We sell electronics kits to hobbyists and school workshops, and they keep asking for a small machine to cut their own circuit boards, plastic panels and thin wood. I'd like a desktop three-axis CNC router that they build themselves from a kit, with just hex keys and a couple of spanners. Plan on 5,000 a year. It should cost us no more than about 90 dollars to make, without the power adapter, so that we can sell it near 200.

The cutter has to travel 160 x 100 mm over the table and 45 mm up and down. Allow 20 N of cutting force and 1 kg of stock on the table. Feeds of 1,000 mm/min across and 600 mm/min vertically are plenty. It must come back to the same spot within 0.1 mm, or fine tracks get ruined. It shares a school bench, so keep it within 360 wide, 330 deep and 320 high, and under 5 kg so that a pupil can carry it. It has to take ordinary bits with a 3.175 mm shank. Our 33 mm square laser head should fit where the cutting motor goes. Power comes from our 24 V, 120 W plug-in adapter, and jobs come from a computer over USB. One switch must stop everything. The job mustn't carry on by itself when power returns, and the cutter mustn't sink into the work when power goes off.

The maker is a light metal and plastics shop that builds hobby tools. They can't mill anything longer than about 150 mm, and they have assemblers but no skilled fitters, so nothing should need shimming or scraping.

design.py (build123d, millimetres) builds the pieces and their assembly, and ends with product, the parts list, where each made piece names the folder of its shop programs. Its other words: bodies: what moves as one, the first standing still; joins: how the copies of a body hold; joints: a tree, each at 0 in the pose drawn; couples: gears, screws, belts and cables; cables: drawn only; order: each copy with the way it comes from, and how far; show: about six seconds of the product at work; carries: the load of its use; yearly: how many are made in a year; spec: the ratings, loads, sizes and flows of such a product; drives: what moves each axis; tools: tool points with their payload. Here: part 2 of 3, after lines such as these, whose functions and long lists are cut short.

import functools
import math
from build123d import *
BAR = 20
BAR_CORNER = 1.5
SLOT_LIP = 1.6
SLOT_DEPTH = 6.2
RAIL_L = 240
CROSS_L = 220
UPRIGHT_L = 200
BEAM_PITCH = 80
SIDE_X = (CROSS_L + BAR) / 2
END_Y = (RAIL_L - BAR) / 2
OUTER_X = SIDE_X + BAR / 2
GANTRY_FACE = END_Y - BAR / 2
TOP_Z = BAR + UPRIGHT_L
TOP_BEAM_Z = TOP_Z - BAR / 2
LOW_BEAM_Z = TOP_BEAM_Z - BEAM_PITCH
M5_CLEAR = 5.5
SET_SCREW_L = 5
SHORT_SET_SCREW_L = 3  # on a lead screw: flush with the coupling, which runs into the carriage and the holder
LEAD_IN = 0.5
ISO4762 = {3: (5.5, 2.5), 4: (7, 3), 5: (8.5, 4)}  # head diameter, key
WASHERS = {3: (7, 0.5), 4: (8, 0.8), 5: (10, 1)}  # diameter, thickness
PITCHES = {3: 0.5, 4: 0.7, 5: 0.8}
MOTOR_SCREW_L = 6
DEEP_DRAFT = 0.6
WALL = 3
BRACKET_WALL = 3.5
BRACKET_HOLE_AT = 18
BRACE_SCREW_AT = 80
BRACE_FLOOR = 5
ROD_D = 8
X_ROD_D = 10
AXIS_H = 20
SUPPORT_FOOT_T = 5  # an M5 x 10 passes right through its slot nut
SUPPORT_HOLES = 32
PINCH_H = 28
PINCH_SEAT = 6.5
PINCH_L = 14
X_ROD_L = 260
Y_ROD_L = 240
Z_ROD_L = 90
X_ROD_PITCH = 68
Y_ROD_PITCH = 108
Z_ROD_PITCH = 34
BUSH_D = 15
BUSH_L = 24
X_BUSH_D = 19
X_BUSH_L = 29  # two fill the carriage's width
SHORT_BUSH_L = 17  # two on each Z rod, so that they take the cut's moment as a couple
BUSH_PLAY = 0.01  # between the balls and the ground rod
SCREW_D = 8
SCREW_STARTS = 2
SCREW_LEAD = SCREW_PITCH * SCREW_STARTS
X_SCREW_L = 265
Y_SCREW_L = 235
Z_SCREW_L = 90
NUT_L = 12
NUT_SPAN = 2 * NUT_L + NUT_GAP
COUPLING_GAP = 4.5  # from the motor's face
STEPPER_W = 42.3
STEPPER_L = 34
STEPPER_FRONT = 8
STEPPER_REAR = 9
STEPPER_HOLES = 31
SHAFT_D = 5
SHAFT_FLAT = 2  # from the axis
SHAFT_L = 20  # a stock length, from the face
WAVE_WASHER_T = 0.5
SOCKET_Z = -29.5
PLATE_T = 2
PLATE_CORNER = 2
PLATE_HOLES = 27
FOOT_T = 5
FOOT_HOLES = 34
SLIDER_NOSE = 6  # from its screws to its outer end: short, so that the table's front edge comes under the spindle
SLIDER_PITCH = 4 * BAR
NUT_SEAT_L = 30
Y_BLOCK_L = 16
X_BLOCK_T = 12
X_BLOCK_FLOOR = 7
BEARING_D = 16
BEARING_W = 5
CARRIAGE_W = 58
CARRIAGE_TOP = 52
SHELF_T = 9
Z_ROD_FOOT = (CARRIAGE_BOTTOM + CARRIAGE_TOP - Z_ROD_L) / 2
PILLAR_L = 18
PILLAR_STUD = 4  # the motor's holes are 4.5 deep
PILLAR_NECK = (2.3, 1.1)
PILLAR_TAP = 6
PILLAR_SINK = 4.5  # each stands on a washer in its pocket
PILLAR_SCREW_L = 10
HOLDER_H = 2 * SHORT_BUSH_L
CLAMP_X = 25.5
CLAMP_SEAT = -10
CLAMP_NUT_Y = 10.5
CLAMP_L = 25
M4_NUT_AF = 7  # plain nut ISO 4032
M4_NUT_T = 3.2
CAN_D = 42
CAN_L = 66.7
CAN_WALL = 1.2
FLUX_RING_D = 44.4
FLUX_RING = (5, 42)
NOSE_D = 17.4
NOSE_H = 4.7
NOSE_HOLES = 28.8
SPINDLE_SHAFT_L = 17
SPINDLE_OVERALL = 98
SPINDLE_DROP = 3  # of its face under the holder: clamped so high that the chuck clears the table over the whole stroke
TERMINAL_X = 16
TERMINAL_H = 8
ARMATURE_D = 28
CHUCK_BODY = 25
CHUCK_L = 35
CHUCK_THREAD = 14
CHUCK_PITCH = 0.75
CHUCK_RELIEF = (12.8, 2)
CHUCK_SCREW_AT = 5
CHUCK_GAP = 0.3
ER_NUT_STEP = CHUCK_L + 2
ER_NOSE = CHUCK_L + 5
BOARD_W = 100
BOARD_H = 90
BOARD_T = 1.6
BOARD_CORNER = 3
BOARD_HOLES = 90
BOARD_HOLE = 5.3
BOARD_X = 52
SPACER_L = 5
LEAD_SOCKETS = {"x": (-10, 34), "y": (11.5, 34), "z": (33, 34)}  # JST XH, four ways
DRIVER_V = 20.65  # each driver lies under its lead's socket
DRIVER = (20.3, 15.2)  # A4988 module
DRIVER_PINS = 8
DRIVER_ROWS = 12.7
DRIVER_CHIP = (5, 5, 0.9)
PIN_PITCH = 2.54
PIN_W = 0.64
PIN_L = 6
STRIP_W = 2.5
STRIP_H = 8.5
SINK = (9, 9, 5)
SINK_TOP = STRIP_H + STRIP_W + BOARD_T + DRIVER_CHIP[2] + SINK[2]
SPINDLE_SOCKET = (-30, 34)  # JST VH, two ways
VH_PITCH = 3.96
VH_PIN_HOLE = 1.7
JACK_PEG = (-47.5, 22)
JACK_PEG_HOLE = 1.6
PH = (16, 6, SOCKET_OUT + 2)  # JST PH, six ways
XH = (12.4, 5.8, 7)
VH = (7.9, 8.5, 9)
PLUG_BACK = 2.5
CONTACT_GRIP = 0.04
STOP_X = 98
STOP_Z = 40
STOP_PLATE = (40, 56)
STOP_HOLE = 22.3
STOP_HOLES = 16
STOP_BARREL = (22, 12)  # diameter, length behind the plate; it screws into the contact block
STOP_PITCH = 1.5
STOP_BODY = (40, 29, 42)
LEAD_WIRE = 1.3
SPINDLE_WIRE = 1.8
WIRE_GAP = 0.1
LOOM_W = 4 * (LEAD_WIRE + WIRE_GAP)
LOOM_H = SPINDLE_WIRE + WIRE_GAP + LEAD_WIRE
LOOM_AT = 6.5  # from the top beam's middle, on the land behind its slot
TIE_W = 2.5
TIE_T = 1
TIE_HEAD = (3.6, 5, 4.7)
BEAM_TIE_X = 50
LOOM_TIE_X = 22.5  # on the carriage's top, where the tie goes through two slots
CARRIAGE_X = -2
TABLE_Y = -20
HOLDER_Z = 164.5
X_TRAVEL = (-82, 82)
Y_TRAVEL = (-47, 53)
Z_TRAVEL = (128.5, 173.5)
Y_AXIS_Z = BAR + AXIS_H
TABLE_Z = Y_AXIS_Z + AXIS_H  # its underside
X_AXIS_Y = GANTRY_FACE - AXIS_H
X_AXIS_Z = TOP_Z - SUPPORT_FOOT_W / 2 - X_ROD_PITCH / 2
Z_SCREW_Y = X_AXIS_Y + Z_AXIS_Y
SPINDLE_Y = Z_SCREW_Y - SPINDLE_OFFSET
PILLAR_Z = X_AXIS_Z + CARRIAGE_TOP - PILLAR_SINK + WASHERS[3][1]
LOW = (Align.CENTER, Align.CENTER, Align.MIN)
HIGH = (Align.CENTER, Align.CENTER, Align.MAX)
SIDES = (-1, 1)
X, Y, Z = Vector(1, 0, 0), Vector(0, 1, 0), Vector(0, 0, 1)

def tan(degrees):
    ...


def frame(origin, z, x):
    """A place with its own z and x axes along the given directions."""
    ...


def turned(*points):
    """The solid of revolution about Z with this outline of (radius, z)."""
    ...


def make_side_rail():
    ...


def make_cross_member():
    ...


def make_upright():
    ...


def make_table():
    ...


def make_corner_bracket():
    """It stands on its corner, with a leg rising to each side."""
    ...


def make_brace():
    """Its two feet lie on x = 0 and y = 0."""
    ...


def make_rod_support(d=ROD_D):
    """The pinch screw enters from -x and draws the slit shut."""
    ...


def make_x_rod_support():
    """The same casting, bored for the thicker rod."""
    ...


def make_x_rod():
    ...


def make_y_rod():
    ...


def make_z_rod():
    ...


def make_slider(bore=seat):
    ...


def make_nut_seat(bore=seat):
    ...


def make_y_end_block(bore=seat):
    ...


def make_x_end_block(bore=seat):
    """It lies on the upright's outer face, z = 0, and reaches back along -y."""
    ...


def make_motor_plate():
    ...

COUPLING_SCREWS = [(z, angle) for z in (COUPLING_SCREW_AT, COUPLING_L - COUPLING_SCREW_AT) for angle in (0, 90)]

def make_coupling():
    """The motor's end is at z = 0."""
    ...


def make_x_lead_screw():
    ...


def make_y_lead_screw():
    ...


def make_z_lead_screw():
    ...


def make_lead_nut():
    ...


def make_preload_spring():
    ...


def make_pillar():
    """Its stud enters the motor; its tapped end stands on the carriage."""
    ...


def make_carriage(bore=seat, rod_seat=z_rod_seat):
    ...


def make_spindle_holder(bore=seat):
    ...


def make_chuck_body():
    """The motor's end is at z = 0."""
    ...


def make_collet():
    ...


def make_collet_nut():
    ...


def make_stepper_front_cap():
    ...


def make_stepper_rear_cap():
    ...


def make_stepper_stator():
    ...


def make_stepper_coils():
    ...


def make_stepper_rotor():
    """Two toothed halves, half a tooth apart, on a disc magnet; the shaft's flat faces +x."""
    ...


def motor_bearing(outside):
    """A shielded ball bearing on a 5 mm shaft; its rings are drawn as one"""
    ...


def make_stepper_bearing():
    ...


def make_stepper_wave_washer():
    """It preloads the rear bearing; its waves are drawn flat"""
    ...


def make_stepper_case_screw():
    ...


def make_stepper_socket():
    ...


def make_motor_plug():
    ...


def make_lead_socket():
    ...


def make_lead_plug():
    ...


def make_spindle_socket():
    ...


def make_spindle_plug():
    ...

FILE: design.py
# Spindle motor: its face is at z = 0 and its shaft points to -z


def make_spindle_can():
    r, inner = CAN_D / 2, CAN_D / 2 - CAN_WALL
    low, high = FLUX_RING
    with BuildPart() as can:
        add(turned((4, -NOSE_H), (NOSE_D / 2, -NOSE_H), (NOSE_D / 2, 0), (r - 1, 0), (r, 1), (r, low), (FLUX_RING_D / 2, low), (FLUX_RING_D / 2, high), (r, high), (r, CAN_L),
                   (inner, CAN_L), (inner, 3), (6.5, 3), (6.5, 1 - NOSE_H), (4, 1 - NOSE_H)))
        with BuildSketch(Plane.XZ, Plane.YZ):  # the fan's windows
            with Locations((0, high + 5)):
                RectangleRounded(17, 8, 2)
        extrude(amount=CAN_D, both=True, mode=Mode.SUBTRACT)
        with GridLocations(NOSE_HOLES, 0, 2, 1):
            Hole(4 / 2, 3)
        with BuildSketch():
            with PolarLocations(14, 4, 45):
                SlotOverall(9, 4, rotation=90)
        extrude(amount=3, mode=Mode.SUBTRACT)
    return can.part


def make_spindle_end_cap():
    """A stepped boss holds the rear bearing; four curved vents and a pressed bead lie round it."""
    inner, under = CAN_D / 2 - CAN_WALL, CAN_L - 1.5
    with BuildPart() as cap:
        add(turned((6.5, under - 2), (8, under - 2), (8, under), (inner, under), (inner, CAN_L), (14.3, CAN_L), (14, CAN_L + 0.5), (13.3, CAN_L + 0.5), (13, CAN_L),
                   (8, CAN_L), (7.7, CAN_L + 2.2), (7.2, CAN_L + 2.7), (5.7, CAN_L + 2.7), (5.2, CAN_L + 3.5), (4, CAN_L + 3.5), (4, under + 3), (6.5, under + 3)))
        with BuildSketch(Plane.XY.offset(CAN_L)):
            with PolarLocations(0, 4):
                SlotArc(Edge.make_circle(10.7, start_angle=20, end_angle=70), 3.6)
            with GridLocations(2 * TERMINAL_X, 0, 2, 1):
                Rectangle(3, 7)
        extrude(amount=-1.5, mode=Mode.SUBTRACT)
    return cap.part


def make_spindle_magnets():
    with BuildPart() as magnets:
        with BuildSketch(Plane.XY.offset(FLUX_RING[0] + 3)):
            Circle(CAN_D / 2 - CAN_WALL)
            Circle(ARMATURE_D / 2 + 0.5, mode=Mode.SUBTRACT)
            Rectangle(10, CAN_D, mode=Mode.SUBTRACT)
        extrude(amount=32)
    return magnets.part


def make_spindle_armature():
    """Shaft, five-slot stack with its winding heads, fan and commutator."""
    tip = -NOSE_H - SPINDLE_SHAFT_L
    with BuildPart() as armature:
        with Locations((0, 0, tip)):
            Cylinder(SHAFT_D / 2, SPINDLE_OVERALL, align=LOW)
        chamfer(armature.edges().filter_by(GeomType.CIRCLE), 0.3)
        with BuildSketch(Plane.XY.offset(10)):
            Circle(ARMATURE_D / 2)
            with PolarLocations(ARMATURE_D / 2, 5):
                Rectangle(5, 2.5, mode=Mode.SUBTRACT)
        extrude(amount=28)
        add(turned((0, 4), (7, 4), (11, 7), (11, 41), (7, 43), (0, 43)))
        with Locations((0, 0, 43)):
            Cylinder(17, 1, align=LOW)
            Cylinder(5.5, 18, align=LOW)
            with PolarLocations(13, 9):
                Box(7, 1, 7, align=LOW)
    return armature.part


def make_spindle_brush():
    """A carbon brush in its carrier, with the blade terminal that stands through the end cap."""
    with BuildPart() as brush:
        with Locations((5.55, 0, 57)):
            Box(TERMINAL_X - 5.55, 6, 5, align=(Align.MIN, Align.CENTER, Align.CENTER))
        with Locations((TERMINAL_X, 0, CAN_L + 0.5)):
            Box(3, 7, 13, align=HIGH)
        with BuildSketch(Plane.YZ.offset(TERMINAL_X)):
            with Locations((0, CAN_L)):
                RectangleRounded(4.8, 2 * TERMINAL_H, 1.2)
            with Locations((0, CAN_L + TERMINAL_H - 2.5)):
                Circle(1, mode=Mode.SUBTRACT)
        extrude(amount=0.25, both=True)
    return brush.part


def make_spindle_bearing():
    return motor_bearing(13)


def make_blade_receptacle():
    with BuildPart() as receptacle:
        Box(2, 5.8, 7, align=LOW)
        Box(0.5 - CONTACT_GRIP, 4.8 - CONTACT_GRIP, TERMINAL_H - 2, align=LOW, mode=Mode.SUBTRACT)
        with Locations((0, 0, 7)):
            Cylinder(1.4, 4, align=LOW)
    return receptacle.part


# Controller


def make_controller():
    with BuildPart() as board:
        with BuildSketch():
            RectangleRounded(BOARD_W, BOARD_H, BOARD_CORNER)
            with GridLocations(BOARD_HOLES, BEAM_PITCH, 2, 2):
                Circle(BOARD_HOLE / 2, mode=Mode.SUBTRACT)
            with Locations(SPINDLE_SOCKET):
                with GridLocations(VH_PITCH, 0, 2, 1):
                    Circle(VH_PIN_HOLE / 2, mode=Mode.SUBTRACT)
            with Locations(JACK_PEG):
                Circle(JACK_PEG_HOLE / 2, mode=Mode.SUBTRACT)
        extrude(amount=BOARD_T)
    return board.part


def make_driver_socket():
    """A strip of sprung contacts."""
    with BuildPart() as strip:
        Box(DRIVER_PINS * PIN_PITCH, STRIP_W, STRIP_H, align=LOW)
        with BuildSketch(Plane.XY.offset(STRIP_H)):
            with GridLocations(PIN_PITCH, 0, DRIVER_PINS, 1):
                Rectangle(PIN_W - CONTACT_GRIP, PIN_W - CONTACT_GRIP)
        extrude(amount=-PIN_L - LEAD_IN, mode=Mode.SUBTRACT)
    return strip.part


def make_driver_module():
    """It stands on its two pin strips, with its chip and the current's trimmer on top."""
    with BuildPart() as module:
        with Locations((0, 0, STRIP_W)):
            Box(*DRIVER, BOARD_T, align=LOW)
        with GridLocations(0, DRIVER_ROWS, 1, 2):
            Box(DRIVER[0], STRIP_W - 0.1, STRIP_W, align=LOW)
        with BuildSketch(Plane.XY.offset(-PIN_L)):
            with GridLocations(PIN_PITCH, DRIVER_ROWS, DRIVER_PINS, 2):
                Rectangle(PIN_W, PIN_W)
        extrude(amount=PIN_L + STRIP_W + BOARD_T + 1)
        with Locations((0, 0, STRIP_W + BOARD_T)):
            Box(*DRIVER_CHIP, align=LOW)
            with Locations((2.5 - DRIVER[0] / 2, 0)):
                Cylinder(1.5, 1.5, align=LOW)
    return module.part


def make_heat_sink():
    """Five fins, which stand upright on the machine."""
    with BuildPart() as sink:
        Box(*SINK, align=LOW)
        with Locations((0, 0, 1.2)):
            with GridLocations(2, 0, 4, 1):
                Box(1.2, *SINK[1:], align=LOW, mode=Mode.SUBTRACT)
    return sink.part


def make_board_spacer():
    """A thin lip in its bore grips the screw's thread, and keeps both on the board."""
    with BuildPart() as spacer:
        add(ring(BOARD_HOLE, 10, SPACER_L))
        with Locations((0, 0, SPACER_L / 2)):
            add(ring(5 - CONTACT_GRIP, 6, 0.4))
    return spacer.part


# Stop button


def make_stop_plate():
    """It stands on the front cross member, with its screws on y = 0."""
    with BuildPart() as plate:
        with BuildSketch():
            with Locations((0, STOP_PLATE[1] / 2 + 1 - BAR / 2)):
                RectangleRounded(*STOP_PLATE, PLATE_CORNER)
            with Locations((0, STOP_Z - BAR / 2)):
                Circle(STOP_HOLE / 2, mode=Mode.SUBTRACT)
            with GridLocations(STOP_HOLES, 0, 2, 1):
                Circle(M5_CLEAR / 2, mode=Mode.SUBTRACT)
        extrude(amount=PLATE_T)
    return plate.part


def make_stop_head():
    """The plate's front is at z = 0; the barrel goes through it into the contact block."""
    r, end = STOP_BARREL[0] / 2, -PLATE_T - STOP_BARREL[1]
    return turned((0, end), (r, end), (r, 0), (14.5, 0), (14.5, 2), (9, 2), (9, 14), (15, 16), (15, 25), (12, 28), (0, 28))


def make_stop_contact():
    with BuildPart() as contact:
        with Locations((0, 0, -PLATE_T)):
            Box(*STOP_BODY, align=HIGH)
            Cylinder(STOP_BARREL[0] / 2, STOP_BARREL[1] + 1, align=HIGH, mode=Mode.SUBTRACT)
    return contact.part


# Standard parts


def ring(bore, outside, height):
    with BuildPart() as part:
        Cylinder(outside / 2, height, align=LOW)
        Hole(bore / 2)
    return part.part


def cap_screw(d, length):
    head, key = ISO4762[d]
    with BuildPart() as screw:
        add(turned((0, -length), (0.38 * d, -length), (d / 2, 0.12 * d - length), (d / 2, 0), (head / 2, 0), (head / 2, 0.9 * d), (head / 2 - 0.1 * d, d), (0, d)))
        with BuildSketch(Plane.XY.offset(d)):
            RegularPolygon(key / 2, 6, major_radius=False)
        extrude(amount=-0.55 * d, mode=Mode.SUBTRACT)
    return screw.part


def washer_screw(d, length):
    """A cap screw with a captive washer, whose underside is at z = 0; the two are drawn as one"""
    across, thickness = WASHERS[d]
    with BuildPart() as screw:
        Cylinder(across / 2, thickness, align=LOW)
        with Locations((0, 0, thickness)):
            add(cap_screw(d, length))
    return screw.part


def make_motor_screw():
    """ISO 7380: its low head clears the rod supports."""
    with BuildPart() as screw:
        with BuildSketch(Plane.XZ):
            with BuildLine():
                Polyline((1.15, 1.65), (0, 1.65), (0, -MOTOR_SCREW_L), (1.15, -MOTOR_SCREW_L), (1.5, 0.35 - MOTOR_SCREW_L), (1.5, 0), (2.85, 0), (2.85, 0.25))
                RadiusArc((2.85, 0.25), (1.15, 1.65), -3.3)
            make_face()
        revolve(axis=Axis.Z)
        with BuildSketch(Plane.XY.offset(1.65)):
            RegularPolygon(2 / 2, 6, major_radius=False)
        extrude(amount=-1.1, mode=Mode.SUBTRACT)
    return screw.part


def grub_screw(length):
    with BuildPart() as screw:
        add(turned((0, -length), (1.55, -length), (2, 0.45 - length), (2, 0), (0, 0)))
        with BuildSketch():
            RegularPolygon(2 / 2, 6, major_radius=False)
        extrude(amount=-length / 2, mode=Mode.SUBTRACT)
    return screw.part


def make_clamp_nut():
    with BuildPart() as nut:
        with BuildSketch():
            RegularPolygon(M4_NUT_AF / 2, 6, major_radius=False)
        extrude(amount=M4_NUT_T)
        Hole(4 / 2)
    return nut.part


def slot_nut_body(start, end):
    """Its shoulders lie on z = 0, under the lips; the slot runs along x."""
    with BuildPart() as nut:
        with BuildSketch(Plane.YZ.offset(start)) as head:
            Rectangle(10, 3.1, align=(Align.CENTER, Align.MAX))
            chamfer(head.vertices().group_by(Axis.Y)[0], 1)
            Rectangle(5.8, 1.3, align=(Align.CENTER, Align.MIN))
        extrude(amount=end - start)
        Hole(5 / 2)
    return nut.part


def make_slot_nut():
    return slot_nut_body(-2.9, 2.9)


def make_sprung_slot_nut():
    """Its ball presses on the slot's floor, so that it stays at its height in an upright"""
    with BuildPart() as nut:
        add(slot_nut_body(-4, 8))
        with Locations((5.2, 0, SLOT_LIP - SLOT_DEPTH + 2)):
            Sphere(2, rotation=(90, 0, 0))
    return nut.part


def ball_bush(length, grooves, d=ROD_D, outside=BUSH_D):
    """Two circlip grooves span this length. Its balls and their cage are drawn as a plain bore"""
    with BuildPart() as bush:
        add(ring(d + BUSH_PLAY, outside, length))
        chamfer(bush.edges().filter_by(GeomType.CIRCLE).group_by(SortBy.RADIUS)[-1], 0.3)
        with Locations((0, 0, (length - grooves) / 2), (0, 0, (length + grooves) / 2 - 1.1)):
            add(ring(outside - 0.7, outside + 1, 1.1), mode=Mode.SUBTRACT)
        with Locations((0, 0, 0), (0, 0, length)):  # the wiper lips lie a little inside the sleeve
            Cylinder(outside / 2 - 1.4, 0.9, mode=Mode.SUBTRACT)
    return bush.part


def make_ball_bush():
    return ball_bush(BUSH_L, 17.5)


def make_short_ball_bush():
    return ball_bush(SHORT_BUSH_L, 11.5)


def make_x_ball_bush():
    return ball_bush(X_BUSH_L, 22, X_ROD_D, X_BUSH_D)


def cable_tie(radius, *corners):
    """A strap drawn tight round this outline, with its head at the last side and its tail cut off."""
    with BuildPart() as tie:
        with BuildSketch() as bundle:
            Polygon(*corners, align=None)
            fillet(bundle.vertices(), radius)
            inside = bundle.sketch
            offset(amount=TIE_T)
            add(inside, mode=Mode.SUBTRACT)
        extrude(amount=TIE_W / 2, both=True)
        last, first = Vector(corners[-1]), Vector(corners[0])
        with Locations(frame((last + first) / 2, Z, (first - last).cross(Z))):
            Box(*TIE_HEAD, align=(Align.MIN, Align.CENTER, Align.CENTER))
    return tie.part


def make_beam_tie():
    """It straps the loom onto the top beam; y = 0 is the beam's top."""
    return cable_tie(BAR_CORNER, (BAR / 2, LOOM_H), (LOOM_AT - LOOM_W / 2, LOOM_H), (-BAR / 2, 0), (-BAR / 2, -BAR), (BAR / 2, -BAR))


def make_loom_tie():
    """It straps the loom onto the carriage, so that no pull reaches a plug; y = 0 is the carriage's top."""
    return cable_tie(LEAD_WIRE / 2, (-LOOM_W / 2, LOOM_H), (-LOOM_W / 2, -WALL), (LOOM_W / 2, -WALL), (LOOM_W / 2, LOOM_H))


# Places

CARRIAGE = Pos(CARRIAGE_X, X_AXIS_Y, X_AXIS_Z)
HOLDER = Pos(CARRIAGE_X, SPINDLE_Y, HOLDER_Z)
SPINDLE = HOLDER * Pos(Z=-SPINDLE_DROP)
CHUCK = SPINDLE * frame((0, 0, -NOSE_H - CHUCK_GAP), -Z, -Y)
BOARD = frame((BOARD_X, RAIL_L / 2 + SPACER_L, TOP_BEAM_Z - BEAM_PITCH / 2), Y, -X)
STOP_FOOT = frame((STOP_X, -RAIL_L / 2, BAR / 2), -Y, X)
STOP = frame((STOP_X, -RAIL_L / 2 - PLATE_T, STOP_Z), -Y, X)
X_ROD_Z = [X_AXIS_Z + side * X_ROD_PITCH / 2 for side in SIDES]
Y_ROD_X = [side * Y_ROD_PITCH / 2 for side in SIDES]
Z_ROD_X = [CARRIAGE_X + side * Z_ROD_PITCH / 2 for side in SIDES]
REAR_BEARING_Z = STEPPER_REAR - STEPPER_L - 1 - BEARING_W
STEPPER_CORNERS = GridLocations(STEPPER_HOLES, STEPPER_HOLES, 2, 2).locations

MOTORS = [frame((OUTER_X + PLATE_T, X_AXIS_Y, X_AXIS_Z), -X, -Z),
          frame((0, RAIL_L / 2 + PLATE_T, Y_AXIS_Z), -Y, -X),
          frame((CARRIAGE_X, Z_SCREW_Y, PILLAR_Z + PILLAR_L), -Z, X)]
PLATES = [MOTORS[0] * Rot(Z=180), MOTORS[1]]
ROTORS = [motor * Rot(Z=angle) for motor, angle in zip(MOTORS, (45, 225, 270))]
COUPLINGS = [rotor * Pos(Z=COUPLING_GAP) for rotor in ROTORS]
MOTOR_SOCKETS = [motor * frame((0, 2 - STEPPER_W / 2, SOCKET_Z), -Y, X) for motor in MOTORS]
BOARD_SOCKETS = [BOARD * Pos(*at, BOARD_T) for at in LEAD_SOCKETS.values()]
POWER_SOCKET = BOARD * Pos(*SPINDLE_SOCKET, BOARD_T)
BEAM_TIE = frame((BEAM_TIE_X, END_Y, TOP_Z), X, Y)
LOOM_TIE = CARRIAGE * frame((LOOM_TIE_X, 0, CARRIAGE_TOP - (CARRIAGE_W / 2 - LOOM_TIE_X) * tan(DEEP_DRAFT)), -Y, X)
DRIVERS = [BOARD * Pos(u, DRIVER_V, BOARD_T) for u, _ in LEAD_SOCKETS.values()]
PILLARS = [Pos(CARRIAGE_X, Z_SCREW_Y, PILLAR_Z) * corner for corner in STEPPER_CORNERS]
PILLAR_GRIP = SHELF_T - PILLAR_SINK + WASHERS[3][1] - (STEPPER_HOLES - WASHERS[3][0]) / 2 * tan(DEEP_DRAFT)
NUTS = [frame((CARRIAGE_X - CARRIAGE_W / 2, X_AXIS_Y, X_AXIS_Z), X, Y),
        frame((0, TABLE_Y - NUT_SEAT_L / 2, Y_AXIS_Z), Y, X),
        frame((CARRIAGE_X, Z_SCREW_Y, HOLDER_Z), Z, X)]


def threaded_into(nut, motor):
    """The lead screw's place on its motor's shaft, turned so that its thread lies in the nut's."""
    seen = Plane(motor.inverse() * nut)
    turn = math.degrees(math.atan2(seen.x_dir.Y, seen.x_dir.X)) - 360 * (seen.origin.Z - SHAFT_L) / SCREW_LEAD
    return motor * Location((0, 0, SHAFT_L), turn)


LEAD_SCREWS = [threaded_into(nut, motor) for nut, motor in zip(NUTS, MOTORS)]
END_BEARINGS = [frame((-OUTER_X - X_BLOCK_T, X_AXIS_Y, X_AXIS_Z), X, Y), frame((0, -END_Y - Y_BLOCK_L / 2, Y_AXIS_Z), Y, X)]
SLIDERS = [frame((x, TABLE_Y + end * SLIDER_PITCH / 2, TABLE_Z), -Z, end * X) for end in SIDES for x in Y_ROD_X]
BUSHES = [*[slider * frame((0, -SLIDER_NOSE, AXIS_H), Y, X) for slider in SLIDERS],
          *[frame((CARRIAGE_X + side * CARRIAGE_W / 2, X_AXIS_Y, z), -side * X, Y) for side in SIDES for z in X_ROD_Z]]
SUPPORTS = [*[frame((x, end * END_Y, BAR), Z, -side * X) for end in SIDES for side, x in zip(SIDES, Y_ROD_X)],
            *[frame((end * SIDE_X, GANTRY_FACE, z), -Y, -side * Z) for end in SIDES for side, z in zip(SIDES, X_ROD_Z)]]

# Each bracket: its corner, and the directions of its legs along the cross member and along the other bar
CORNERS = [*[(Vector(side * CROSS_L / 2, end * GANTRY_FACE, BAR / 2), -side * X, -end * Y) for end in SIDES for side in SIDES],
           *[(Vector(side * CROSS_L / 2, END_Y, z), -side * X, way * Z) for z, way in ((BAR, 1), (LOW_BEAM_Z + BAR / 2, 1), (TOP_BEAM_Z - BAR / 2, -1)) for side in SIDES]]


def bracket_fixings(corners, first):
    """Where these brackets' screws meet the cross member (first) or the other bar."""
    legs = [(corner, a, b) if first else (corner, b, a) for corner, a, b in corners]
    return [frame(corner + along * BRACKET_HOLE_AT, out, along) for corner, along, out in legs]


def foot_fixings(places, pitch):
    return [place * Pos(side * pitch / 2) for place in places for side in SIDES]


# Each screw into a slot nut stands on a bar's face, with z outward and x along the slot. By set: places, screw, and the thickness that it clamps
M5X10, M5X12, WASHER_M5X8, WASHER_M5X10 = "Screw M5x10", "Screw M5x12", "Washer screw M5x8", "Washer screw M5x10"
FIXINGS = {
    "front brackets": (bracket_fixings(CORNERS[0:2], True), WASHER_M5X10, BRACKET_WALL),
    "rear brackets": (bracket_fixings(CORNERS[2:6], True), WASHER_M5X10, BRACKET_WALL),
    "low beam": (bracket_fixings(CORNERS[6:8], True), WASHER_M5X10, BRACKET_WALL),
    "top beam": (bracket_fixings(CORNERS[8:10], True), WASHER_M5X10, BRACKET_WALL),
    "rails": (bracket_fixings(CORNERS[0:4], False), WASHER_M5X10, BRACKET_WALL),
    "upright feet": (bracket_fixings(CORNERS[4:6], False), WASHER_M5X10, BRACKET_WALL),
    "upright heads": (bracket_fixings(CORNERS[6:10], False), WASHER_M5X10, BRACKET_WALL),
    "front supports": (foot_fixings(SUPPORTS[0:2], SUPPORT_HOLES), M5X10, SUPPORT_FOOT_T),
    "rear supports": (foot_fixings(SUPPORTS[2:4], SUPPORT_HOLES), M5X10, SUPPORT_FOOT_T),
    "x supports": (foot_fixings(SUPPORTS[4:8], SUPPORT_HOLES), M5X10, SUPPORT_FOOT_T),
    "table": (foot_fixings([*SLIDERS, frame((0, TABLE_Y, TABLE_Z), -Z, X)], FOOT_HOLES), M5X10, FOOT_T),
    "y end block": (foot_fixings([Pos(0, -END_Y, BAR)], FOOT_HOLES), M5X10, FOOT_T),
    "brace toes": ([frame((side * SIDE_X, GANTRY_FACE - BRACE_SCREW_AT, BAR), Z, Y) for side in SIDES], M5X10, BRACE_FLOOR),
    "brace heads": ([frame((side * SIDE_X, GANTRY_FACE, BAR + BRACE_SCREW_AT), -Y, Z) for side in SIDES], M5X10, BRACE_FLOOR),
    "x plate": (foot_fixings([frame((OUTER_X, END_Y, X_AXIS_Z), X, Z)], PLATE_HOLES), WASHER_M5X8, PLATE_T),
    "y plate": (foot_fixings([frame((0, RAIL_L / 2, BAR / 2), Y, X)], PLATE_HOLES), WASHER_M5X8, PLATE_T),
    "stop plate": (foot_fixings([STOP_FOOT], STOP_HOLES), WASHER_M5X8, PLATE_T),
    "x end block": ([frame((-OUTER_X, END_Y, X_AXIS_Z), -X, Z)], M5X12, X_BLOCK_FLOOR),
    "board low": (foot_fixings([frame((BOARD_X, RAIL_L / 2, LOW_BEAM_Z), Y, X)], BOARD_HOLES), M5X12, SPACER_L + BOARD_T),
    "board top": (foot_fixings([frame((BOARD_X, RAIL_L / 2, TOP_BEAM_Z), Y, X)], BOARD_HOLES), M5X12, SPACER_L + BOARD_T),
}
IN_UPRIGHTS = ("upright feet", "upright heads", "x supports", "brace heads", "x plate", "x end block")
BOLTS = [(name, place, screw, grip) for name, (places, screw, grip) in FIXINGS.items() for place in places]


def screw_seats(kind):
    return [place * Pos(Z=grip) for _, place, screw, grip in BOLTS if screw == kind]


if __name__ == "__main__":
    side_rail, cross_member, upright, bracket, brace = make_side_rail(), make_cross_member(), make_upright(), make_corner_bracket(), make_brace()
    support, x_rod, y_rod, z_rod, slider, bush = make_rod_support(), make_x_rod(), make_y_rod(), make_z_rod(), make_slider(), make_ball_bush()
    plate, coupling, lead_nut, spring, pillar = make_motor_plate(), make_coupling(), make_lead_nut(), make_preload_spring(), make_pillar()
    front_cap, rear_cap, stator, coils, rotor = make_stepper_front_cap(), make_stepper_rear_cap(), make_stepper_stator(), make_stepper_coils(), make_stepper_rotor()
    stepper_bearing, case_screw, stepper_socket, motor_plug = make_stepper_bearing(), make_stepper_case_screw(), make_stepper_socket(), make_motor_plug()
    brush, spindle_bearing, receptacle, lead_socket, lead_plug = make_spindle_brush(), make_spindle_bearing(), make_blade_receptacle(), make_lead_socket(), make_lead_plug()
    m5x10, m5x12, washer_m5x8, washer_m5x10 = cap_screw(5, 10), cap_screw(5, 12), washer_screw(5, 8), washer_screw(5, 10)
    motor_screw, pillar_screw, pillar_washer, pinch_screw = make_motor_screw(), washer_screw(3, PILLAR_SCREW_L), ring(3.2, *WASHERS[3]), cap_screw(4, PINCH_L)
    set_screw, short_set_screw, short_bush = grub_screw(SET_SCREW_L), grub_screw(SHORT_SET_SCREW_L), make_short_ball_bush()
    x_support, x_bush = make_x_rod_support(), make_x_ball_bush()
    wave_washer, slot_nut, sprung_nut, spacer = make_stepper_wave_washer(), make_slot_nut(), make_sprung_slot_nut(), make_board_spacer()
    driver_socket, driver_module, heat_sink = make_driver_socket(), make_driver_module(), make_heat_sink()
    inner_ring, outer_ring = ring(SCREW_D, 10.6, BEARING_W), ring(10.7, BEARING_D, BEARING_W)

    assembly = Compound(children=[
        *[frame((side * SIDE_X, 0, BAR / 2), Y, X) * side_rail for side in SIDES],  # Side rail
        *[frame((0, y, z), X, Y) * cross_member for y, z in ((-END_Y, BAR / 2), (END_Y, BAR / 2), (END_Y, LOW_BEAM_Z), (END_Y, TOP_BEAM_Z))],  # Cross member
        *[Pos(side * SIDE_X, END_Y, BAR + UPRIGHT_L / 2) * upright for side in SIDES],  # Upright
        *[frame(corner, a + b, a - b) * bracket for corner, a, b in CORNERS],  # Corner bracket
        *[frame((side * SIDE_X, GANTRY_FACE, BAR), -X, -Y) * brace for side in SIDES],  # Brace
        *[place * support for place in SUPPORTS[:4]],  # Rod support
        *[place * x_support for place in SUPPORTS[4:]],  # X rod support
        *[place * frame((-PINCH_SEAT, 0, PINCH_H), -X, Z) * pinch_screw for place in SUPPORTS],  # Pinch screw
        *[frame((0, X_AXIS_Y, z), X, Y) * x_rod for z in X_ROD_Z],  # X rod
        *[frame((x, 0, Y_AXIS_Z), Y, X) * y_rod for x in Y_ROD_X],  # Y rod
        *[Pos(x, Z_SCREW_Y, X_AXIS_Z + Z_ROD_FOOT + Z_ROD_L / 2) * z_rod for x in Z_ROD_X],  # Z rod
        *[place * bush for place in BUSHES[:4]],  # Ball bush
        *[place * x_bush for place in BUSHES[4:]],  # X ball bush
        *[Pos(x, Z_SCREW_Y, HOLDER_Z + z) * short_bush for z in (0, SHORT_BUSH_L) for x in Z_ROD_X],  # Short ball bush
        frame((0, TABLE_Y, TABLE_Z + BAR / 2), X, Y) * make_table(),  # Table-1
        *[place * slider for place in SLIDERS],  # Slider
        frame((0, TABLE_Y, TABLE_Z), -Z, -X) * make_nut_seat(),  # Nut seat-1
        CARRIAGE * make_carriage(),  # Carriage-1
        HOLDER * make_spindle_holder(),  # Spindle holder-1
        HOLDER * frame((CLAMP_X, CLAMP_SEAT, HOLDER_H / 2), -Y, X) * washer_screw(4, CLAMP_L),  # Clamp screw-1
        HOLDER * frame((CLAMP_X, CLAMP_NUT_Y, HOLDER_H / 2), Y, X) * make_clamp_nut(),  # Clamp nut-1
        frame((-OUTER_X, X_AXIS_Y, X_AXIS_Z), -X, -Z) * make_x_end_block(),  # X end block-1
        Pos(0, -END_Y, BAR) * make_y_end_block(),  # Y end block-1
        *[place * outer_ring for place in END_BEARINGS],  # End bearing outer ring
        *[place * inner_ring for place in END_BEARINGS],  # End bearing inner ring
        *[place * plate for place in PLATES],  # Motor plate
        *[place * corner * Pos(Z=PLATE_T) * motor_screw for place in PLATES for corner in STEPPER_CORNERS],  # Motor screw
        *[place * pillar for place in PILLARS],  # Pillar
        *[place * Rot(X=180) * pillar_washer for place in PILLARS],  # Pillar washer
        *[place * frame((0, 0, -PILLAR_GRIP), -Z, X) * pillar_screw for place in PILLARS],  # Pillar screw
        *[place * front_cap for place in MOTORS],  # Stepper front cap
        *[place * stator for place in MOTORS],  # Stepper stator
        *[place * coils for place in MOTORS],  # Stepper coils
        *[place * rear_cap for place in MOTORS],  # Stepper rear cap
        *[place * rotor for place in ROTORS],  # Stepper rotor
        *[place * Pos(Z=z) * stepper_bearing for place in MOTORS for z in (1 - STEPPER_FRONT, REAR_BEARING_Z)],  # Stepper bearing
        *[place * Pos(Z=REAR_BEARING_Z - WAVE_WASHER_T) * wave_washer for place in MOTORS],  # Stepper wave washer
        *[place * corner * frame((0, 0, 2.6 - STEPPER_L), -Z, X) * case_screw for place in MOTORS for corner in STEPPER_CORNERS],  # Stepper case screw
        *[place * stepper_socket for place in MOTOR_SOCKETS],  # Stepper socket
        *[place * coupling for place in COUPLINGS],  # Coupling
        *[place * Location((0, 0, z), angle) * frame((tip + SET_SCREW_L, 0, 0), X, Y) * set_screw
          for place in COUPLINGS for (z, angle), tip in zip(COUPLING_SCREWS, (SHAFT_FLAT, SHAFT_D / 2))],  # Set screw
        *[place * Location((0, 0, z), angle) * frame((SCREW_D / 2 + SHORT_SET_SCREW_L, 0, 0), X, Y) * short_set_screw
          for place in COUPLINGS for z, angle in COUPLING_SCREWS[2:]],  # Short set screw
        LEAD_SCREWS[0] * make_x_lead_screw(),  # X lead screw-1
        LEAD_SCREWS[1] * make_y_lead_screw(),  # Y lead screw-1
        LEAD_SCREWS[2] * make_z_lead_screw(),  # Z lead screw-1
        *[place * lead_nut for place in NUTS],  # Lead nut
        *[place * frame((0, 0, NUT_SPAN), -Z, X) * lead_nut for place in NUTS],  # Lead nut
        *[place * Pos(Z=NUT_L) * spring for place in NUTS],  # Preload spring
        SPINDLE * make_spindle_can(),  # Spindle can-1
        SPINDLE * make_spindle_end_cap(),  # Spindle end cap-1
        SPINDLE * make_spindle_magnets(),  # Spindle magnets-1
        SPINDLE * make_spindle_armature(),  # Spindle armature-1
        *[SPINDLE * Rot(Z=angle) * brush for angle in (0, 180)],  # Spindle brush
        *[SPINDLE * Pos(Z=z) * spindle_bearing for z in (1 - NOSE_H, CAN_L - 3.5)],  # Spindle bearing
        CHUCK * make_chuck_body(),  # Chuck body-1
        CHUCK * make_collet(),  # Collet-1
        CHUCK * make_collet_nut(),  # Collet nut-1
        *[CHUCK * frame((side * (SHAFT_D / 2 + SET_SCREW_L), 0, CHUCK_SCREW_AT), side * X, Y) * set_screw for side in SIDES],  # Set screw
        BOARD * make_controller(),  # Controller-1
        *[place * spacer for name, place, *_ in BOLTS if name.startswith("board")],  # Board spacer
        *[place * Pos(Y=side * DRIVER_ROWS / 2) * driver_socket for place in DRIVERS for side in SIDES],  # Driver socket
        *[place * Pos(Z=STRIP_H) * driver_module for place in DRIVERS],  # Driver module
        *[place * Pos(Z=SINK_TOP - SINK[2]) * heat_sink for place in DRIVERS],  # Heat sink
        *[place * lead_socket for place in BOARD_SOCKETS],  # Lead socket
        *[place * lead_plug for place in BOARD_SOCKETS],  # Lead plug
        *[place * motor_plug for place in MOTOR_SOCKETS],  # Motor plug
        POWER_SOCKET * make_spindle_socket(),  # Spindle socket-1
        POWER_SOCKET * make_spindle_plug(),  # Spindle plug-1
        *[SPINDLE * Pos(side * TERMINAL_X, 0, CAN_L + 2) * receptacle for side in SIDES],  # Blade receptacle
        BEAM_TIE * make_beam_tie(),  # Beam tie-1
        LOOM_TIE * make_loom_tie(),  # Loom tie-1
        STOP_FOOT * make_stop_plate(),  # Stop plate-1
        STOP * make_stop_head(),  # Stop head-1
        STOP * make_stop_contact(),  # Stop contact-1
        *[place * Pos(Z=-SLOT_LIP) * slot_nut for name, place, *_ in BOLTS if name not in IN_UPRIGHTS],  # Slot nut
        *[frame(place.position, Plane(place).z_dir, -Z) * Pos(Z=-SLOT_LIP) * sprung_nut for name, place, *_ in BOLTS if name in IN_UPRIGHTS],  # Sprung slot nut
        *[place * washer_m5x8 for place in screw_seats(WASHER_M5X8)],  # Washer screw M5x8
        *[place * washer_m5x10 for place in screw_seats(WASHER_M5X10)],  # Washer screw M5x10
        *[place * m5x10 for place in screw_seats(M5X10)],  # Screw M5x10
        *[place * m5x12 for place in screw_seats(M5X12)],  # Screw M5x12
    ])


def copies(piece, *numbers):
    return [f"{piece}-{n}" for n in numbers]


def span(piece, first, last):
    return copies(piece, *range(first, last + 1))


def bolt_parts(*sets):
    """The slot nuts and screws of these sets of fixings, by name."""
    found, count = {"nuts": [], "screws": []}, {}
    for name, place, screw, _ in BOLTS:
        for kind, piece in (("nuts", "Sprung slot nut" if name in IN_UPRIGHTS else "Slot nut"), ("screws", screw)):
            count[piece] = count.get(piece, 0) + 1
            if name in sets:
                found[kind].append((f"{piece}-{count[piece]}", place))
    return found


def put(names, way=None, travel=30, **more):
    step = {"put": [names] if isinstance(names, str) else names, **more}
    return {**step, "from": list(way), "travel": travel} if way else step

def slide_nuts(way, *sets):
    """The nuts of these sets slide in from a bar's open end."""
    return put([name for name, _ in bolt_parts(*sets)["nuts"]], way, RAIL_L + 10)


def screw_down(*sets):
    """The screws of these sets, each along its own axis."""
    by_way = {}
    for name, place in bolt_parts(*sets)["screws"]:
        by_way.setdefault(tuple(round(v) for v in Plane(place).z_dir), []).append(name)
    return [put(names, way, 30) for way, names in by_way.items()]


def stepper(n):
    """The parts of the n-th stepper, without its rotor."""
    return [*[f"Stepper {part}-{n}" for part in ("front cap", "stator", "coils", "rear cap", "wave washer", "socket")],
            *span("Stepper bearing", 2 * n - 1, 2 * n), *span("Stepper case screw", 4 * n - 3, 4 * n)]


def set_screws(n, piece):
    """Two set screws of the n-th coupling: those on the motor's shaft, or the short ones on the lead screw."""
    axes = Plane(ROTORS[n - 1])
    return [put(f"{piece}-{2 * n - 1 + k}", way, 8) for k, way in enumerate((axes.x_dir, axes.y_dir))]


def coupled(n):
    """What turns with the n-th lead screw."""
    return [f"Stepper rotor-{n}", f"Coupling-{n}", *span("Set screw", 2 * n - 1, 2 * n), *span("Short set screw", 2 * n - 1, 2 * n), f"{'XYZ'[n - 1]} lead screw-1"]


def nut_pair(n):
    way = Plane(NUTS[n - 1]).z_dir
    return [put(f"Lead nut-{n}", -way), put(f"Preload spring-{n}", way, 55), put(f"Lead nut-{n + 3}", way, 55)]


def screw_in(name, n, way, travel):
    return put(name, way, travel, lead=SCREW_LEAD, at=list(NUTS[n - 1].position))


def drive_unit(name, n):
    """A stepper with its plate and coupling."""
    way = Plane(MOTORS[n - 1]).z_dir
    return {"group": name, "steps": [put([*stepper(n), f"Stepper rotor-{n}"]), put(f"Motor plate-{n}", way), put(span("Motor screw", 4 * n - 3, 4 * n), way, 12),
                                     put(f"Coupling-{n}", way), *set_screws(n, "Set screw")]}


def made(folder, material, finish):
    return {"folder": folder, "material": material, "finish": finish}


def bought(name, material, finish, grams, *threads):
    return {"bought": name, "material": material, "finish": finish, "grams": grams, **({"threads": list(threads)} if threads else {})}


def thread(male, d, pitch, start, end):
    return {"male": male, "d": d, "pitch": pitch, "from": list(start), "to": list(end)}


def bought_washer_screw(d, length, grams):
    across, thickness = WASHERS[d]
    return bought(f"socket cap screw M{d} x {length} with a captive washer {across} x {thickness}", "stainless steel 304", "stainless steel", grams,
                  thread(True, d, PITCHES[d], Z * 0, Z * (thickness - length)))


def mouth(body, header, height, way, across=1):
    """Where wires leave (way = 1) or enter (-1) the plug in this header."""
    axes = Plane(header)
    return body, axes.origin + axes.z_dir * (height + PLUG_BACK), axes.z_dir * way, axes.x_dir * across


def wires(d, colours, *through):
    """Wires side by side. Each point of their way: body, place, heading, and the step from one wire to the next."""
    return [{"d": d, "finish": f"{colour} plastic", "through": [[body, list(Vector(at) + step * (k - (len(colours) - 1) / 2)), list(way)] for body, at, way, step in through]}
            for k, colour in enumerate(colours)]


def motor_lead(n, body, across, *between):
    """Four wires of 26 AWG from the board to the n-th stepper."""
    return wires(LEAD_WIRE, ("red", "blue", "green", "black"), mouth("frame", BOARD_SOCKETS[n - 1], XH[2], 1, 2.5), *between, mouth(body, MOTOR_SOCKETS[n - 1], PH[2], -1, across))


def loom(height, pitch):
    """One layer of the loom, from the tie on the top beam through its free loop to the tie on the carriage."""
    start, end = BEAM_TIE.position + Vector(0, LOOM_AT, height), LOOM_TIE.position + Z * height
    return [("frame", start, X, Y * pitch), ("frame", start + Vector(40, 18, 6), Y, -X * pitch), ("frame", start + Vector(14, 40, 28), Vector(-1, -1, 1), (X - Y) * 0.7 * pitch),
            ("carriage", end + Vector(0, 22, 14), Vector(0, -1, -1), X * pitch), *[("carriage", end - Y * side * TIE_W / 2, -Y, X * pitch) for side in SIDES]]


STEPPER = "NEMA 17 stepper motor 42 x 34, 1.33 A, 0.25 N m, D shaft 5 x 20"
SPINDLE_MOTOR = "brushed DC motor 775, 24 V, 7000 rpm, 60 W"
STOP_BUTTON = "latching stop button 22 mm, break contact for 6 A at 24 V DC, wired into a 24 V extension lead"
PROFILE = ("aluminium 6063-T6", "anodised aluminium")
MOULDING = ("ABS", "black plastic")
SHAFTING = ("hardened shaft steel", "chrome")
CORNER_HOLES = [corner.position for corner in STEPPER_CORNERS]
SPINDLE_PARTS = ["Spindle can-1", "Spindle end cap-1", "Spindle magnets-1", *span("Spindle brush", 1, 2), *span("Spindle bearing", 1, 2)]
LOOM_Y = RAIL_L / 2 + 35  # the leads hang clear of the board's parts
THRUST = 115  # N at a standstill: 0.25 N m, less 0.04 for the sprung nuts' drag, on a lead of 4 mm at 35 % efficiency

product = {
    "name": "Desktop router",
    "yearly": 5000,
    "pieces": {
        "Side rail": made("side_rail", *PROFILE),
        "Cross member": made("cross_member", *PROFILE),
        "Upright": made("upright", *PROFILE),
        "Table": made("table", *PROFILE),
        "Corner bracket": made("corner_bracket", "aluminium A380", "aluminium"),
        "Brace": made("brace", *MOULDING),
        "Rod support": made("rod_support", "aluminium A380", "aluminium"),
        "X rod support": made("x_rod_support", "aluminium A380", "aluminium"),
        "X rod": made("x_rod", *SHAFTING),
        "Y rod": made("y_rod", *SHAFTING),
        "Z rod": made("z_rod", *SHAFTING),
        "Slider": made("slider", *MOULDING),
        "Nut seat": made("nut_seat", *MOULDING),
        "Carriage": made("carriage", *MOULDING),
        "Spindle holder": made("spindle_holder", *MOULDING),
        "X end block": made("x_end_block", *MOULDING),
        "Y end block": made("y_end_block", *MOULDING),
        "Motor plate": made("motor_plate", "mild steel S235", "zinc steel"),
        "Stop plate": made("stop_plate", "mild steel S235", "zinc steel"),
        "Pillar": {**made("pillar", "brass C360", "brass"), "threads": [thread(True, 3, 0.5, Z * (PILLAR_L + PILLAR_NECK[1]), Z * (PILLAR_L + PILLAR_STUD)), thread(False, 3, 0.5, Z * 0, Z * PILLAR_TAP)]},
        "Coupling": made("coupling", "aluminium 6061-T6", "#1f3fb0 anodised aluminium"),
        "Lead nut": made("lead_nut", "brass C360", "brass"),
        "Preload spring": made("preload_spring", "spring steel", "steel"),
        "Chuck body": {**made("chuck_body", "alloy steel 42CrMo4", "ground steel"), "threads": [thread(True, CHUCK_THREAD, CHUCK_PITCH, Z * (CHUCK_BODY + CHUCK_RELIEF[1]), Z * CHUCK_L)]},
        "Controller": made("controller", "FR4", "black"),
        **{f"{axis} lead screw": bought(f"rolled lead screw Tr8 x 4 (P2), two starts, {length} long", "stainless steel 304", "stainless steel", round(0.31 * length))
           for axis, length in (("X", X_SCREW_L), ("Y", Y_SCREW_L), ("Z", Z_SCREW_L))},
        "Ball bush": bought("linear ball bush 8 x 15 x 24, standard, 274 N", "bearing steel", "ground steel", 16),
        "X ball bush": bought("linear ball bush 10 x 19 x 29, standard, 372 N", "bearing steel", "ground steel", 30),
        "Short ball bush": bought("linear ball bush 8 x 15 x 17, short, 176 N", "bearing steel", "ground steel", 11),
        "End bearing outer ring": {"bought": "BEARING 688"},
        "End bearing inner ring": {"bought": "BEARING 688"},
        "Stepper front cap": bought(STEPPER, "die-cast aluminium", "black paint", 25, *[thread(False, 3, 0.5, at, at - Z * STEPPER_FRONT) for at in CORNER_HOLES]),
        "Stepper stator": bought(STEPPER, "laminated steel", "black paint", 90),
        "Stepper coils": bought(STEPPER, "copper", "copper", 24),
        "Stepper rear cap": bought(STEPPER, "die-cast aluminium", "black paint", 25),
        "Stepper rotor": bought(STEPPER, "steel", "ground steel", 41),
        "Stepper bearing": bought(STEPPER, "bearing steel", "steel", 4.5),
        "Stepper wave washer": bought(STEPPER, "spring steel", "blackened steel", 0.2),
        "Stepper case screw": bought(STEPPER, "steel", "zinc steel", 1.4),
        "Stepper socket": bought(STEPPER, "PA6", "white plastic", 0.5),
        "Spindle can": bought(SPINDLE_MOTOR, "steel", "zinc steel", 120, *[thread(False, 4, 0.7, X * side * NOSE_HOLES / 2, X * side * NOSE_HOLES / 2 + Z * 3) for side in SIDES]),
        "Spindle end cap": bought(SPINDLE_MOTOR, "steel", "zinc steel", 14),
        "Spindle magnets": bought(SPINDLE_MOTOR, "ferrite", "dark grey", 66),
        "Spindle armature": bought(SPINDLE_MOTOR, "steel", "steel", 138),
        "Spindle brush": bought(SPINDLE_MOTOR, "brass", "brass", 3),
        "Spindle bearing": bought(SPINDLE_MOTOR, "bearing steel", "steel", 3),
        "Stop head": bought(STOP_BUTTON, "PA6", "red plastic", 18, thread(True, STOP_BARREL[0], STOP_PITCH, Z * 0, Z * -(PLATE_T + STOP_BARREL[1]))),
        "Stop contact": bought(STOP_BUTTON, "PA6", "black plastic", 30, thread(False, STOP_BARREL[0], STOP_PITCH, Z * -PLATE_T, Z * -(PLATE_T + STOP_BARREL[1] + 1))),
        "Collet": bought("spring collet ER11, 3.175 mm, DIN 6499", "spring steel", "ground steel", 8),
        "Collet nut": bought("collet nut ER11 A, M14 x 0.75", "steel", "blackened steel", 11, thread(False, CHUCK_THREAD, CHUCK_PITCH, Z * (ER_NOSE - 12), Z * ER_NUT_STEP)),
        "Board spacer": bought("self-retaining round spacer M5 x 5, outside 10, nylon", "pa6", "natural white nylon", 0.3),
        "Driver socket": bought("socket strip, 8 sprung contacts at 2.54, 8.5 high, 3 A", "PBT-GF30", "black plastic", 0.34),
        "Driver module": bought("stepper driver module A4988, 35 V, 2 A with a heat sink", "FR4", "red plastic", 1.8),
        "Heat sink": bought("heat sink 9 x 9 x 5 with a self-adhesive thermal pad", "aluminium 6063-T6", "anodised aluminium", 0.65),
        "Lead socket": bought("JST XH header, 4 ways, 3 A", "PA6", "white plastic", 0.5),
        "Lead plug": bought("JST XH plug, 4 ways, 3 A", "PA6", "white plastic", 0.5),
        "Motor plug": bought("JST PH plug, 6 ways, 2 A", "PA6", "white plastic", 0.5),
        "Spindle socket": bought("JST VH header, 2 ways, 10 A", "PA6", "white plastic", 0.8),
        "Spindle plug": bought("JST VH plug, 2 ways, 10 A", "PA6", "white plastic", 0.8),
        "Blade receptacle": bought("blade receptacle 4.8 x 0.5, 16 A", "brass", "brass", 0.5),
        "Beam tie": bought("nylon cable tie, 2.5 wide and 160 long, drawn tight round a 20 x 20 bar", "PA6", "natural white nylon", 0.3),
        "Loom tie": bought("nylon cable tie, 2.5 wide and 100 long, drawn tight round six wires and a wall of the carriage", "PA6", "natural white nylon", 0.1),
        "Slot nut": bought("hammer nut for profile 20, slot 6, M5, steel", "mild steel", "zinc steel", 1, thread(False, 5, 0.8, Z * 1.3, Z * -3.1)),
        "Sprung slot nut": bought("T-slot nut for profile 20, slot 6, M5, with a sprung ball, steel", "mild steel", "zinc steel", 2.9, thread(False, 5, 0.8, Z * 1.3, Z * -3.1)),
        WASHER_M5X8: bought_washer_screw(5, 8, 3),
        WASHER_M5X10: bought_washer_screw(5, 10, 3.2),
        M5X10: {"bought": "ISO4762 M5x10", "finish": "stainless steel"},
        M5X12: {"bought": "ISO4762 M5x12", "finish": "stainless steel"},
        "Pinch screw": {"bought": f"ISO4762 M4x{PINCH_L}", "finish": "blackened steel"},
        "Clamp screw": bought_washer_screw(4, CLAMP_L, 3.3),
        "Clamp nut": {"bought": "ISO4032 M4"},
        "Motor screw": {"bought": f"ISO7380 M3x{MOTOR_SCREW_L}", "finish": "stainless steel"},
        "Pillar screw": bought_washer_screw(3, PILLAR_SCREW_L, 1),
        "Pillar washer": {"bought": "ISO7089 M3"},
        "Set screw": {"bought": f"ISO4026 M4x{SET_SCREW_L}", "finish": "blackened steel"},  # both lengths with a nylon locking patch
        "Short set screw": {"bought": f"ISO4026 M4x{SHORT_SET_SCREW_L}", "finish": "blackened steel"},
    },
    # Lead nuts 4 to 6 float on their springs, keyed by their flats; they are listed with the bodies that carry them
    "bodies": {
        "frame": ["Side rail-1"],
        "table": ["Table-1", *span("Slider", 1, 4), *span("Ball bush", 1, 4), "Nut seat-1", *copies("Lead nut", 2, 5), "Preload spring-2",
                  *[name for parts in bolt_parts("table").values() for name, _ in parts]],
        "carriage": ["Carriage-1", *span("X ball bush", 1, 4), *copies("Lead nut", 1, 4), "Preload spring-1", *span("Z rod", 1, 2), *span("Pillar", 1, 4),
                     *span("Pillar washer", 1, 4), *span("Pillar screw", 1, 4), *stepper(3), "Motor plug-3", "Loom tie-1"],
        "holder": ["Spindle holder-1", *span("Short ball bush", 1, 4), *copies("Lead nut", 3, 6), "Preload spring-3", "Clamp screw-1", "Clamp nut-1", *SPINDLE_PARTS,
                   *span("Blade receptacle", 1, 2)],
        "spindle": ["Spindle armature-1", "Chuck body-1", "Collet-1", "Collet nut-1", *span("Set screw", 7, 8)],
        "x screw": [*coupled(1), "End bearing inner ring-1"],
        "y screw": [*coupled(2), "End bearing inner ring-2"],
        "z screw": coupled(3),
    },
    "joins": [
        # Bushes, Z rods and outer rings are 0.06 to 0.08 tight in machined seats and carry no thrust. The knurled lead nuts do, on their flanges and knurls.
        *[[f"Ball bush-{n}", f"Slider-{n}", "press"] for n in range(1, 5)],
        *[[bush, "Carriage-1", "press"] for bush in span("X ball bush", 1, 4)],
        *[[bush, "Spindle holder-1", "press"] for bush in span("Short ball bush", 1, 4)],
        *[[f"Lead nut-{n}", seat_of, "press"] for n, seat_of in enumerate(("Carriage-1", "Nut seat-1", "Spindle holder-1"), 1)],
        *[[z_rod, "Carriage-1", "press"] for z_rod in span("Z rod", 1, 2)],
        *[[f"End bearing outer ring-{n}", f"{axis} end block-1", "press"] for n, axis in enumerate("XY", 1)],
        # The inner rings are a push fit on the threads' crests and float there, so that only the motors locate the screws
        *[[f"End bearing inner ring-{n}", f"{axis} lead screw-1", "press"] for n, axis in enumerate("XY", 1)],
        *[[f"{holder}-{n}", f"{axis} rod-{2 - n % 2}", "clamp"] for holder, axis in (("Rod support", "Y"), ("X rod support", "X")) for n in range(1, 5)],
        ["Spindle holder-1", "Spindle can-1", "clamp"],
        # Plugs, driver modules and blade receptacles hold by their sprung contacts and latches, and pull off by hand
        *[[f"Motor plug-{n}", f"Stepper socket-{n}", "press"] for n in range(1, 4)],
        *[[f"Lead plug-{n}", f"Lead socket-{n}", "press"] for n in range(1, 4)],
        ["Spindle plug-1", "Spindle socket-1", "press"],
        *[[header, "Controller-1", "solder"] for header in (*span("Lead socket", 1, 3), "Spindle socket-1", *span("Driver socket", 1, 6))],
        *[[f"Driver module-{(n + 1) // 2}", f"Driver socket-{n}", "press"] for n in range(1, 7)],
        *[[f"Heat sink-{n}", f"Driver module-{n}", "glue"] for n in range(1, 4)],
        *[[f"Blade receptacle-{n}", f"Spindle brush-{3 - n}", "press"] for n in (1, 2)],
        ["Beam tie-1", "Cross member-4", "tie"],
        ["Loom tie-1", "Carriage-1", "tie"],
    ],
    "joints": [
        {"name": "y", "type": "slide", "on": "frame", "moves": "table", "at": [Y_ROD_X[0], TABLE_Y, Y_AXIS_Z], "axis": [0, 1, 0], "range": [end - TABLE_Y for end in Y_TRAVEL]},
        {"name": "x", "type": "slide", "on": "frame", "moves": "carriage", "at": [CARRIAGE_X, X_AXIS_Y, X_ROD_Z[1]], "axis": [1, 0, 0], "range": [end - CARRIAGE_X for end in X_TRAVEL]},
        {"name": "z", "type": "slide", "on": "carriage", "moves": "holder", "at": [Z_ROD_X[0], Z_SCREW_Y, HOLDER_Z + HOLDER_H / 2], "axis": [0, 0, 1], "range": [end - HOLDER_Z for end in Z_TRAVEL]},
        {"name": "spindle", "type": "hinge", "on": "holder", "moves": "spindle", "at": list(SPINDLE.position), "axis": [0, 0, -1]},
        {"name": "x screw", "type": "hinge", "on": "frame", "moves": "x screw", "at": list(MOTORS[0].position), "axis": [1, 0, 0]},
        {"name": "y screw", "type": "hinge", "on": "frame", "moves": "y screw", "at": list(MOTORS[1].position), "axis": [0, 1, 0]},
        {"name": "z screw", "type": "hinge", "on": "carriage", "moves": "z screw", "at": list(MOTORS[2].position), "axis": [0, 0, 1]},
    ],
    "couples": [{"follows": f"{axis} screw", "drive": axis, "ratio": -360 / SCREW_LEAD, "starts": SCREW_STARTS, "between": [f"{axis.upper()} lead screw-1", f"Lead nut-{nut}"]}
                for n, axis in enumerate("xyz", 1) for nut in (n, n + 3)],
    "drives": [
        *[{"joint": axis, "by": [f"Stepper stator-{n}", f"Stepper rotor-{n}"], "rated": THRUST / 2, "peak": THRUST, "speed": round(feed / 60, 1)}
          for n, (axis, feed) in enumerate((("x", 1000), ("y", 1000), ("z", 600)), 1)],
        # 0.032 N m an ampere above 0.3 A: rated at 2.5 A, peak at the adapter's 5 A
        {"joint": "spindle", "by": ["Spindle can-1", "Spindle armature-1"], "rated": 0.07, "peak": 0.15, "speed": 7000 * 6},
    ],
    "tools": [{"on": "Collet nut-1", "at": list((CHUCK * Pos(Z=ER_NOSE)).position), "payload_kg": 0.01},
              {"on": "Table-1", "at": [0, TABLE_Y, TABLE_Z + BAR], "payload_kg": 1}],
    # One rail: 24 V, 5 A from a plug-in adapter, through the front stop button, the board's jack, its slow 5 A fuse in a clip and its 6 A power switch.
    # The button and the switch each cut all drives. The button's lead lies in the right rail's outer slot and isn't drawn.
    # A filtered divider takes that rail to GRBL's abort pin: switching off ends the job for good; a spindle start's dip doesn't.
    # A step-down converter gives 12 V, 3 A for the steppers and the laser socket; the Nano's regulator gives 5 V, 0.1 A for the logic.
    # X, Y and Z stepper: one plug-in A4988 module each, under a heat sink, limited to 1.33 A a phase, which gives 75 N in sixteenth steps, by its four-wire lead.
    # Spindle: a MOSFET, PWM, 2.5 A, by the red and black pair.
    # The machine has no brakes or encoders, and its only fan is inside the spindle motor. The laser socket stays empty unless that head is fitted,
    # and so does the header for what the user adds: three limit switches, a probe, and buttons to abort, hold and resume.
    "cables": [
        *motor_lead(1, "frame", 2.5, ("frame", (OUTER_X - 10, LOOM_Y, X_AXIS_Z + 25), Vector(3, 0, -1), Vector(0.5, 1.4, 0))),
        *motor_lead(2, "frame", 2.5, ("frame", (BOARD_X - 10, LOOM_Y, TOP_BEAM_Z - 22), -Z, -X * 1.5), ("frame", (BOARD_X - 20, LOOM_Y, LOW_BEAM_Z - 10), Vector(-1, 0, -4), -X * 1.5)),
        # The Z lead and the spindle's pair are tied to the top beam and to the carriage. Their loop of 200 mm follows the carriage, which goes 115 mm from the beam's tie.
        # Only the plugs and the ties are fixed; the other points give the shape in which the wires hang
        *motor_lead(3, "carriage", -2.5, ("frame", (BEAM_TIE_X - 26, RAIL_L / 2 + 16, TOP_Z + 7), Vector(1, -3, 0), -X * 1.5),
                    *loom(LOOM_H - LEAD_WIRE / 2, -LEAD_WIRE - WIRE_GAP),
                    ("carriage", LOOM_TIE.position + Vector(1, -7.5, 9), Z, -X * 1.5), ("carriage", LOOM_TIE.position + Vector(-8, 14, 38), Vector(-2, 0, 1), Vector(0, -1.5, 0))),
        *wires(SPINDLE_WIRE, ("red", "black"), mouth("frame", POWER_SOCKET, VH[2], 1, 4), ("frame", (BEAM_TIE_X + 10, LOOM_Y, TOP_Z - 6), -X, -Y * 2),
               ("frame", (BEAM_TIE_X - 18, RAIL_L / 2 + 14, TOP_Z + 1), -Y, X * 2), *loom(SPINDLE_WIRE / 2, SPINDLE_WIRE + WIRE_GAP),
               ("carriage", LOOM_TIE.position + Vector(6, -20, 16), Vector(0, -1, 2), X * 2),
               ("carriage", MOTORS[2].position + Vector(STEPPER_W / 2 + 6, -16, STEPPER_L + 6), Vector(-1, -4, 1), X * 2),
               ("holder", SPINDLE.position + Z * (CAN_L + 13), -Z, X * 2 * TERMINAL_X)),
    ],
    # Each sliding nut is held down on its spring while the lead screw is wound through. The spindle is clamped with its face on a step gauge.
    # The sliders go onto the upturned table already threaded on their rods, in a gauge that holds rods and screw parallel at their pitch while the screws are tightened.
    # Each pair of rod supports, each plate and each end block is tightened with its slide run up to that end.
    # The board's four screws turn freely in their spacers, and are driven home by turns when it is offered up to the beams.
    # The M5 screws on plastic take 0.5 N m, the spindle's clamp 0.3 and the pillars' screws 0.2.
    "order": [
        {"group": "spindle", "steps": [
            put([*SPINDLE_PARTS, "Spindle armature-1"]), put("Chuck body-1", -Z), put("Set screw-7", Y, 8), put("Set screw-8", -Y, 8), put("Collet-1", -Z), put("Collet nut-1", -Z)]},
        {"group": "holder", "steps": [
            put("Spindle holder-1"), put(span("Short ball bush", 1, 2), -Z), put(span("Short ball bush", 3, 4), Z), *nut_pair(3),
            put("@spindle", Z, 95), put("Clamp nut-1", X, 12), put("Clamp screw-1", -Y, 45)]},
        {"group": "z screw", "steps": [put("Coupling-3"), put("Z lead screw-1", -Z), *set_screws(3, "Short set screw")]},
        {"group": "z motor", "steps": [put([*stepper(3), "Stepper rotor-3"]), put(span("Pillar", 1, 4), -Z, 10)]},
        {"group": "head", "steps": [
            put("Carriage-1"), put(span("X ball bush", 1, 2), -X), put(span("X ball bush", 3, 4), X), *nut_pair(1), put("@holder", -Y, 50), put(span("Z rod", 1, 2), Z, 100),
            screw_in("@z screw", 3, Z, 100), put(span("Pillar washer", 1, 4), Z, 10), put("@z motor", Z), put(span("Pillar screw", 1, 4), -Z, 105), *set_screws(3, "Set screw"),
            screw_in("X lead screw-1", 1, X, X_SCREW_L), put(span("X rod", 1, 2), X, X_ROD_L), put(span("X rod support", 1, 2), -X), put(span("X rod support", 3, 4), X),
            put(copies("Pinch screw", 5, 7), -Z, 20), put(copies("Pinch screw", 6, 8), Z, 20)]},
        *[{"group": f"slider {n}", "steps": [put(f"Slider-{n}"), put(f"Ball bush-{n}", way)]} for n, way in enumerate((-Y, -Y, Y, Y), 1)],
        *[{"group": f"y guide {n}", "steps": [put(f"Y rod-{n}"), put(f"@slider {n}", -Y, Y_ROD_L / 2), put(f"@slider {n + 2}", Y, Y_ROD_L)]} for n in (1, 2)],
        {"group": "y screw", "steps": [put("Nut seat-1"), *nut_pair(2), screw_in("Y lead screw-1", 2, -Y, Y_SCREW_L)]},
        {"group": "table", "steps": [
            put("Table-1"), slide_nuts(X, "table"), put("@y guide 1", -Z), put("@y guide 2", -Z), put("@y screw", -Z), *screw_down("table"),
            put(span("Rod support", 1, 2), -Y), put(span("Rod support", 3, 4), Y),
            put(copies("Pinch screw", 1, 3), -X, 20), put(copies("Pinch screw", 2, 4), X, 20)]},
        {"group": "rear member", "steps": [
            put("Cross member-2"), slide_nuts(X, "rear brackets", "rear supports", "y plate"), put(span("Corner bracket", 3, 4), -Y), put(span("Corner bracket", 5, 6), Z), *screw_down("rear brackets")]},
        {"group": "low beam", "steps": [put("Cross member-3"), slide_nuts(X, "low beam", "board low"), put(span("Corner bracket", 7, 8), Z), *screw_down("low beam")]},
